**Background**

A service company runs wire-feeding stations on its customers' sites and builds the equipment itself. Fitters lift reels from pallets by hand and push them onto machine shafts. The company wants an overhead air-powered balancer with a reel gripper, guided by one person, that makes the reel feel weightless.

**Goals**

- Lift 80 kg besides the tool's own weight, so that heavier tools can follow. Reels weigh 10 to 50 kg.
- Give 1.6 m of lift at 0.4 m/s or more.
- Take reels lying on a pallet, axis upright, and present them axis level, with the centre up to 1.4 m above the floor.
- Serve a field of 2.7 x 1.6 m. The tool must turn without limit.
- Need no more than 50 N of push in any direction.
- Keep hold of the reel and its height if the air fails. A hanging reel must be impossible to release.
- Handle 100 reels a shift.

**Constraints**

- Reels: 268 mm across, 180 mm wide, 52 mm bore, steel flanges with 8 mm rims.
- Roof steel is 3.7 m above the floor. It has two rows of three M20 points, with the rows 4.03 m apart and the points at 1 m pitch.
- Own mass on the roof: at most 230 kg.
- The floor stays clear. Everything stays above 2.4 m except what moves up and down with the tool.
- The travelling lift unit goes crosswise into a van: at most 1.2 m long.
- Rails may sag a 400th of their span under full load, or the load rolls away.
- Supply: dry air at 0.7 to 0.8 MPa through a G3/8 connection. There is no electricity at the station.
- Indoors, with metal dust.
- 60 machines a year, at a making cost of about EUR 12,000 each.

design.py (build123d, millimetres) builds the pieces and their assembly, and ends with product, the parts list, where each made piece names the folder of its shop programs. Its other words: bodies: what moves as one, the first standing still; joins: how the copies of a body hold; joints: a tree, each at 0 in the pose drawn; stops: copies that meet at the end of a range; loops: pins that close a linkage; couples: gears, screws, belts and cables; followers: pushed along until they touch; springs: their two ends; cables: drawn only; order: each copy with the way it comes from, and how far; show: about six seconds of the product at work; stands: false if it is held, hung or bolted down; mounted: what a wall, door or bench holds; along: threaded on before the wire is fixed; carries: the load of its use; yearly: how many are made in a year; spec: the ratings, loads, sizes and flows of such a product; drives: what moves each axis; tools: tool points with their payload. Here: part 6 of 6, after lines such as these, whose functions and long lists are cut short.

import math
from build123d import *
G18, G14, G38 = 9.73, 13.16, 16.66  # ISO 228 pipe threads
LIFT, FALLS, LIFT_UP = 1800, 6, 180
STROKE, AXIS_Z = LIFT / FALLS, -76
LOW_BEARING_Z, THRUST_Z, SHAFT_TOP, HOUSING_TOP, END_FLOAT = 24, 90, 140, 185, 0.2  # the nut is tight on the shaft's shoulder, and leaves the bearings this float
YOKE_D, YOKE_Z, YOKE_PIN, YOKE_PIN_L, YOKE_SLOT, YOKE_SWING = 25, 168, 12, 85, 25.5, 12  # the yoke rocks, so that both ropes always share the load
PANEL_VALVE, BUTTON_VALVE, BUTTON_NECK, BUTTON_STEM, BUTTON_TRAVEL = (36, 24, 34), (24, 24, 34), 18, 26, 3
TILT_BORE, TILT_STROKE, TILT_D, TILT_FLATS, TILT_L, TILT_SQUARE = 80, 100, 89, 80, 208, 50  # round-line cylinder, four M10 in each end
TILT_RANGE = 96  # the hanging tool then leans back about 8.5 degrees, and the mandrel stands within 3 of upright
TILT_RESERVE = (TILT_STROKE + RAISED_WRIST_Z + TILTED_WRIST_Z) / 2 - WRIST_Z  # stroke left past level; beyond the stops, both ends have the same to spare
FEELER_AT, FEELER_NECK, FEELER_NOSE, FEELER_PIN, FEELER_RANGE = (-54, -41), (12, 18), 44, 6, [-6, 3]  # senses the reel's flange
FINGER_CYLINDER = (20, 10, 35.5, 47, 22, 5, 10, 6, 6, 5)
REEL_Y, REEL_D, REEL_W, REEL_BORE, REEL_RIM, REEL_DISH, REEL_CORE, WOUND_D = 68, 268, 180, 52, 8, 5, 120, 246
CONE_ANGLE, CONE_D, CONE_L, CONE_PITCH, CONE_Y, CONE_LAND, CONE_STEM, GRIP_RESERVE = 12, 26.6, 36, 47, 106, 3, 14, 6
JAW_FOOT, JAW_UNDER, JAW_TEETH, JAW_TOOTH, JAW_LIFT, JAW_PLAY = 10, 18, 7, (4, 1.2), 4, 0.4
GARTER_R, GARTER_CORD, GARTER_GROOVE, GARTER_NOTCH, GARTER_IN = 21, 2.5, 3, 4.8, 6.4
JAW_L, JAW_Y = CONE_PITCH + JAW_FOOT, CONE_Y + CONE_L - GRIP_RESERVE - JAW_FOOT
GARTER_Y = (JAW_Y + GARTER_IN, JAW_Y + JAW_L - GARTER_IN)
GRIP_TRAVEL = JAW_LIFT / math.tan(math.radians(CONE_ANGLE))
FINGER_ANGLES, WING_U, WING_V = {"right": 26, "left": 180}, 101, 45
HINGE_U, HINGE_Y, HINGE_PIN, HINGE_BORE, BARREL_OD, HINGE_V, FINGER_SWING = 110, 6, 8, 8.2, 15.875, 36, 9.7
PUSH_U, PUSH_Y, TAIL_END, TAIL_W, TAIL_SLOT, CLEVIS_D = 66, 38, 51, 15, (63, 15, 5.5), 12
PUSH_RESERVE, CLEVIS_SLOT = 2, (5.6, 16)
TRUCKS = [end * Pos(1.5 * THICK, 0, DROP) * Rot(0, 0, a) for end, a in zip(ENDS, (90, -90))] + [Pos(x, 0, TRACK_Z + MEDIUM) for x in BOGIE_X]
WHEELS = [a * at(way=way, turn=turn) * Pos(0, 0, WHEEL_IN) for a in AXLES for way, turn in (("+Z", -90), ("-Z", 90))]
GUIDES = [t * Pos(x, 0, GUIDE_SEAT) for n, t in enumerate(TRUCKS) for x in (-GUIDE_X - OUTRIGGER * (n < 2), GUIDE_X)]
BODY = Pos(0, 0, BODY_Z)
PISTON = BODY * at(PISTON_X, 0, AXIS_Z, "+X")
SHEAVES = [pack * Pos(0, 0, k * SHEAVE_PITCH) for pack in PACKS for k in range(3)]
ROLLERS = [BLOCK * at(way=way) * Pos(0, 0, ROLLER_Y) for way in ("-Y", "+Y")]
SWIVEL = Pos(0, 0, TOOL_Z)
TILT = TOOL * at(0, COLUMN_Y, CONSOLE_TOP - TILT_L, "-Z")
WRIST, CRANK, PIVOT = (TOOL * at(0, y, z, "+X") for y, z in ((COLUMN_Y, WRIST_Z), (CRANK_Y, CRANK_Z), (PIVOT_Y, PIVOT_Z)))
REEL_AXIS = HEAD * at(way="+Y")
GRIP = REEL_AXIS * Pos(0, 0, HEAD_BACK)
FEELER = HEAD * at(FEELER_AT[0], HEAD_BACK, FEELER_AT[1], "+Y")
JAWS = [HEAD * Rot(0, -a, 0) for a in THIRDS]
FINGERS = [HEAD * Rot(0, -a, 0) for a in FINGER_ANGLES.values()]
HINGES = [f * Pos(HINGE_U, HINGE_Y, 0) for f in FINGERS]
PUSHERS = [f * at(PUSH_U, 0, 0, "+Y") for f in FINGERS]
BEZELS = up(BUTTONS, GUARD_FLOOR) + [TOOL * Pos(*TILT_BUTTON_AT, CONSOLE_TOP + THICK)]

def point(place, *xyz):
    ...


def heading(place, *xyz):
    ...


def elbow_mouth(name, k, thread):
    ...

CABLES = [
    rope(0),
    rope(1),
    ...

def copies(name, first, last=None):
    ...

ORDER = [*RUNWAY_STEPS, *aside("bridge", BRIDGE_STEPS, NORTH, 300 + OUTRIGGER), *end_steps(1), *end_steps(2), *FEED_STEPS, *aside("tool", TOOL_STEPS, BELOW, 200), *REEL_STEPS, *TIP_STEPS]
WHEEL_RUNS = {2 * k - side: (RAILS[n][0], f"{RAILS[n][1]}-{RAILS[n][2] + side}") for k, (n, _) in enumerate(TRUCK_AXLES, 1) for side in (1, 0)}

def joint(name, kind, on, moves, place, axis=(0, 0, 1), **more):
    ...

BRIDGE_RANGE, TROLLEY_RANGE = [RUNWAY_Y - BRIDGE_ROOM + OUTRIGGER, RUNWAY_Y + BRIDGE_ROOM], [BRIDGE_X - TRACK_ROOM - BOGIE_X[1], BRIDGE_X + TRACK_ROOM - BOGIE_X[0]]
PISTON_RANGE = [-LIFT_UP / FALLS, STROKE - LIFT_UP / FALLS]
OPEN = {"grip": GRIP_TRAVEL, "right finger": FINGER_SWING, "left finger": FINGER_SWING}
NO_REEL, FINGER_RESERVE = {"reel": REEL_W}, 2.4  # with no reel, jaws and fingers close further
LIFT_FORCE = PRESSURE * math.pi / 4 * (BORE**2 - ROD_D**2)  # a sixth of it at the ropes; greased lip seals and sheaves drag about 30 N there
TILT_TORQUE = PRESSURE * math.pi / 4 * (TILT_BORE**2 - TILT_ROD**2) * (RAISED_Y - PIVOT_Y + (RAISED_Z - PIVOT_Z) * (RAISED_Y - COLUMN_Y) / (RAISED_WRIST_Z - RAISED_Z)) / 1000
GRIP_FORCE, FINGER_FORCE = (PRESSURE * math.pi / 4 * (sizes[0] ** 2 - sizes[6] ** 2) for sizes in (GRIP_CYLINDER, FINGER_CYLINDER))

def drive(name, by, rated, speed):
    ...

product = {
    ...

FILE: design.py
    "joints": [
        joint("bridge", "slide", "runways", "bridge", TRUCKS[0], (1, 0, 0), range=BRIDGE_RANGE),
        joint("trolley", "slide", "bridge", "trolley", TRUCKS[2], (1, 0, 0), range=TROLLEY_RANGE),
        joint("lift", "cord", "trolley", "yoke", BODY * Pos(0, 0, AXIS_Z), (0, 0, -1), range=[-LIFT_UP, LIFT - LIFT_UP]),  # the line midway between the two ropes
        joint("piston", "slide", "trolley", "block", PISTON, range=PISTON_RANGE),
        joint("equaliser", "hinge", "yoke", "swivel", SWIVEL * Pos(0, 0, YOKE_Z), (1, 0, 0), range=[-YOKE_SWING, YOKE_SWING], holds_by="load"),
        joint("swivel", "hinge", "swivel", "tool", SWIVEL * Pos(0, 0, THRUST_Z)),
        joint("tilt", "hinge", "tool", "head", PIVOT, (0, 0, -1), range=[0, TILT_RANGE]),
        joint("tilt rod", "slide", "tool", "crosshead", TILT, range=[-TILT_RESERVE, TILT_STROKE - TILT_RESERVE]),
        joint("wrist", "hinge", "crosshead", "link", WRIST),
        joint("grip", "slide", "head", "cone", GRIP, range=[-GRIP_RESERVE, GRIP_TRAVEL], after=NO_REEL),
        *[joint(f"jaw {k}", "slide", "head", f"jaw {k}", jaw * Pos(GARTER_R, JAW_Y + JAW_L / 2, 0), (1, 0, 0), range=[-JAW_LIFT, JAW_LIFT * GRIP_RESERVE / GRIP_TRAVEL], after=NO_REEL) for k, jaw in enumerate(JAWS, 1)],
        *[joint(f"{side} finger", "hinge", "head", f"{side} finger", hinge, (0, 0, -1), range=[-FINGER_RESERVE, FINGER_SWING], after=NO_REEL) for side, hinge in zip(FINGER_ANGLES, HINGES)],
        *[joint(f"{side} pusher", "slide", "head", f"{side} pusher", pusher, range=[-PUSH_RESERVE, FINGER_CYLINDER[1] - PUSH_RESERVE], after=NO_REEL) for side, pusher in zip(FINGER_ANGLES, PUSHERS)],
        *[joint(f"{name} button", "slide", on, f"{name} button", bezel, (0, 0, -1), range=[0, BUTTON_TRAVEL]) for name, on, bezel in zip(("clamp", "release", "head", "tilt"), ("tool", "tool", "head", "tool"), BEZELS)],
        joint("feeler", "slide", "head", "feeler", FEELER, range=FEELER_RANGE, after=NO_REEL),  # the reel's flange presses it in against its spring
        joint("reel", "slide", "head", "reel", REEL_AXIS * Pos(0, 0, REEL_Y), range=[0, REEL_W], comes_out=True, after={**OPEN, "tilt": 0, "swivel": 0}),
        *[joint(f"wheel {k}", "hinge", WHEEL_RUNS[k][0], f"wheel {k}", place) for k, place in enumerate(WHEELS, 1)],
        *[joint(f"guide roller {k}", "hinge", "bridge" if k <= 4 else "trolley", f"guide roller {k}", place) for k, place in enumerate(GUIDES, 1)],
        *[joint(f"block roller {k}", "hinge", "block", f"block roller {k}", place) for k, place in enumerate(ROLLERS, 1)],
        *[joint(f"sheave {k}", "hinge", "block" if k <= 6 else "trolley", f"sheave {k}", place) for k, place in enumerate(SHEAVES, 1)],
    ],
    "stops": [
        {"joint": "bridge", "at": BRIDGE_RANGE[1], "between": ["Carriage plate-1", "Buffer-1"]},
        {"joint": "bridge", "at": BRIDGE_RANGE[0], "between": ["Carriage plate-1", "Buffer-3"]},
        {"joint": "trolley", "at": TROLLEY_RANGE[1], "between": ["Bogie plate-1", "Buffer-5"]},
        {"joint": "trolley", "at": TROLLEY_RANGE[0], "between": ["Bogie plate-2", "Buffer-6"]},
        {"joint": "piston", "at": PISTON_RANGE[0], "between": ["Piston-1", "Rear head-1"]},
        {"joint": "piston", "at": PISTON_RANGE[1], "between": ["Piston-1", "Front head-1"]},
        {"joint": "tilt", "at": 0, "between": ["Cheek-1", "Stop screw-1"]},
        {"joint": "tilt", "at": TILT_RANGE, "between": ["Crosshead-1", "Neck collar-1"]},
    ],
    "loops": [
        {"between": ["link", "head"], "at": point(CRANK, 0, 0, 0), "axis": heading(CRANK)},
        *[{"between": [f"{side} finger", f"{side} pusher"], "type": "slot", "at": point(f, PUSH_U, PUSH_Y, 0), "axis": heading(f), "along": heading(f, 1, 0, 0)} for side, f in zip(FINGER_ANGLES, FINGERS)],
    ],
    "couples": [
        {"follows": "lift", "drive": "piston", "ratio": FALLS, "cable": True},
        *[{"follows": f"wheel {k}", "drive": travel, "friction": True, "between": [f"Wheel-{k}", rail]} for k, (travel, rail) in WHEEL_RUNS.items()],
    ],
    "followers": [{"joint": f"jaw {k}", "between": [f"Jaw-{k}", "Cone-1"], "toward": -1} for k in (1, 2, 3)],
    "springs": [{"copy": f"Garter-{n}", "from": [f"jaw {n}", point(JAWS[n - 1], GARTER_R, y, 0)], "to": [f"jaw {n + 1}", point(JAWS[n], GARTER_R, y, 0)]} for n, y in enumerate(GARTER_Y, 1)],
    "drives": [
        drive("piston", ["Barrel-1", "Piston-1"], LIFT_FORCE, round(500 / FALLS)),
        drive("tilt", ["Tilt cylinder-1", "Tilt rod-1"], TILT_TORQUE, 30),
        drive("grip", ["Grip cylinder-1", "Grip rod-1"], GRIP_FORCE, 40),
        *[drive(f"{side} finger", [f"Finger cylinder-{k}", f"Finger rod-{k}"], FINGER_FORCE * (HINGE_U - PUSH_U) / 1000, 30) for k, side in enumerate(FINGER_ANGLES, 1)],
    ],
    "tools": [{"on": "Mandrel-1", "at": point(REEL_AXIS, 0, 0, REEL_Y + REEL_W / 2), "payload_kg": 50}],  # the reel tool's rating; the balancer's is 80 kg
    "carries": [{"on": ["Coil plate-1"], "newtons": 785}],
    "cables": CABLES,
    "order": ORDER,
    "show": [
        {"move": {"trolley": -450, "bridge": -300, "swivel": 50}, "seconds": 1.5},
        {"move": {"tilt button": BUTTON_TRAVEL, "tilt": 90, "piston": 950 / FALLS}, "seconds": 2},
        {"move": {**OPEN, "tilt button": 0, "release button": BUTTON_TRAVEL, "head button": BUTTON_TRAVEL}, "seconds": 0.5},
        {"move": {**dict.fromkeys(OPEN, 0), "release button": 0, "head button": 0, "clamp button": BUTTON_TRAVEL}, "seconds": 0.5},
        {"move": {"clamp button": 0, "tilt": 0, "piston": 0, "trolley": 0, "bridge": 0, "swivel": 0}, "seconds": 2},
    ],
    "stands": False,
    "mounted": copies("Hanger rod", 1, 6),
    "spec": {
        "grams": 180000,
        "mates": [["Inlet socket-2", "G3/8"]],
        "flows": [{"of": "air", "bar": 8, "in": point(elbow_mouth(name, a, G18), 0, 0, 0), "out": point(elbow_mouth(name, b, G18), 0, 0, 0), "bore": bore}  # through the swivel
                  for name, a, b, bore in (("Elbow", 0, 2, 2), ("Elbow", 1, 3, 2), ("Pilot elbow", 0, 1, 1))],
        "loads": [{"in": "Reservoir shell-1", "bar": 8}, {"in": "Barrel-1", "bar": 8}, {"on": "Mandrel-1", "newtons": 490, "way": [0, 0, -1], "at": point(REEL_AXIS, 0, 0, REEL_Y + REEL_W / 2)}],
    },
}
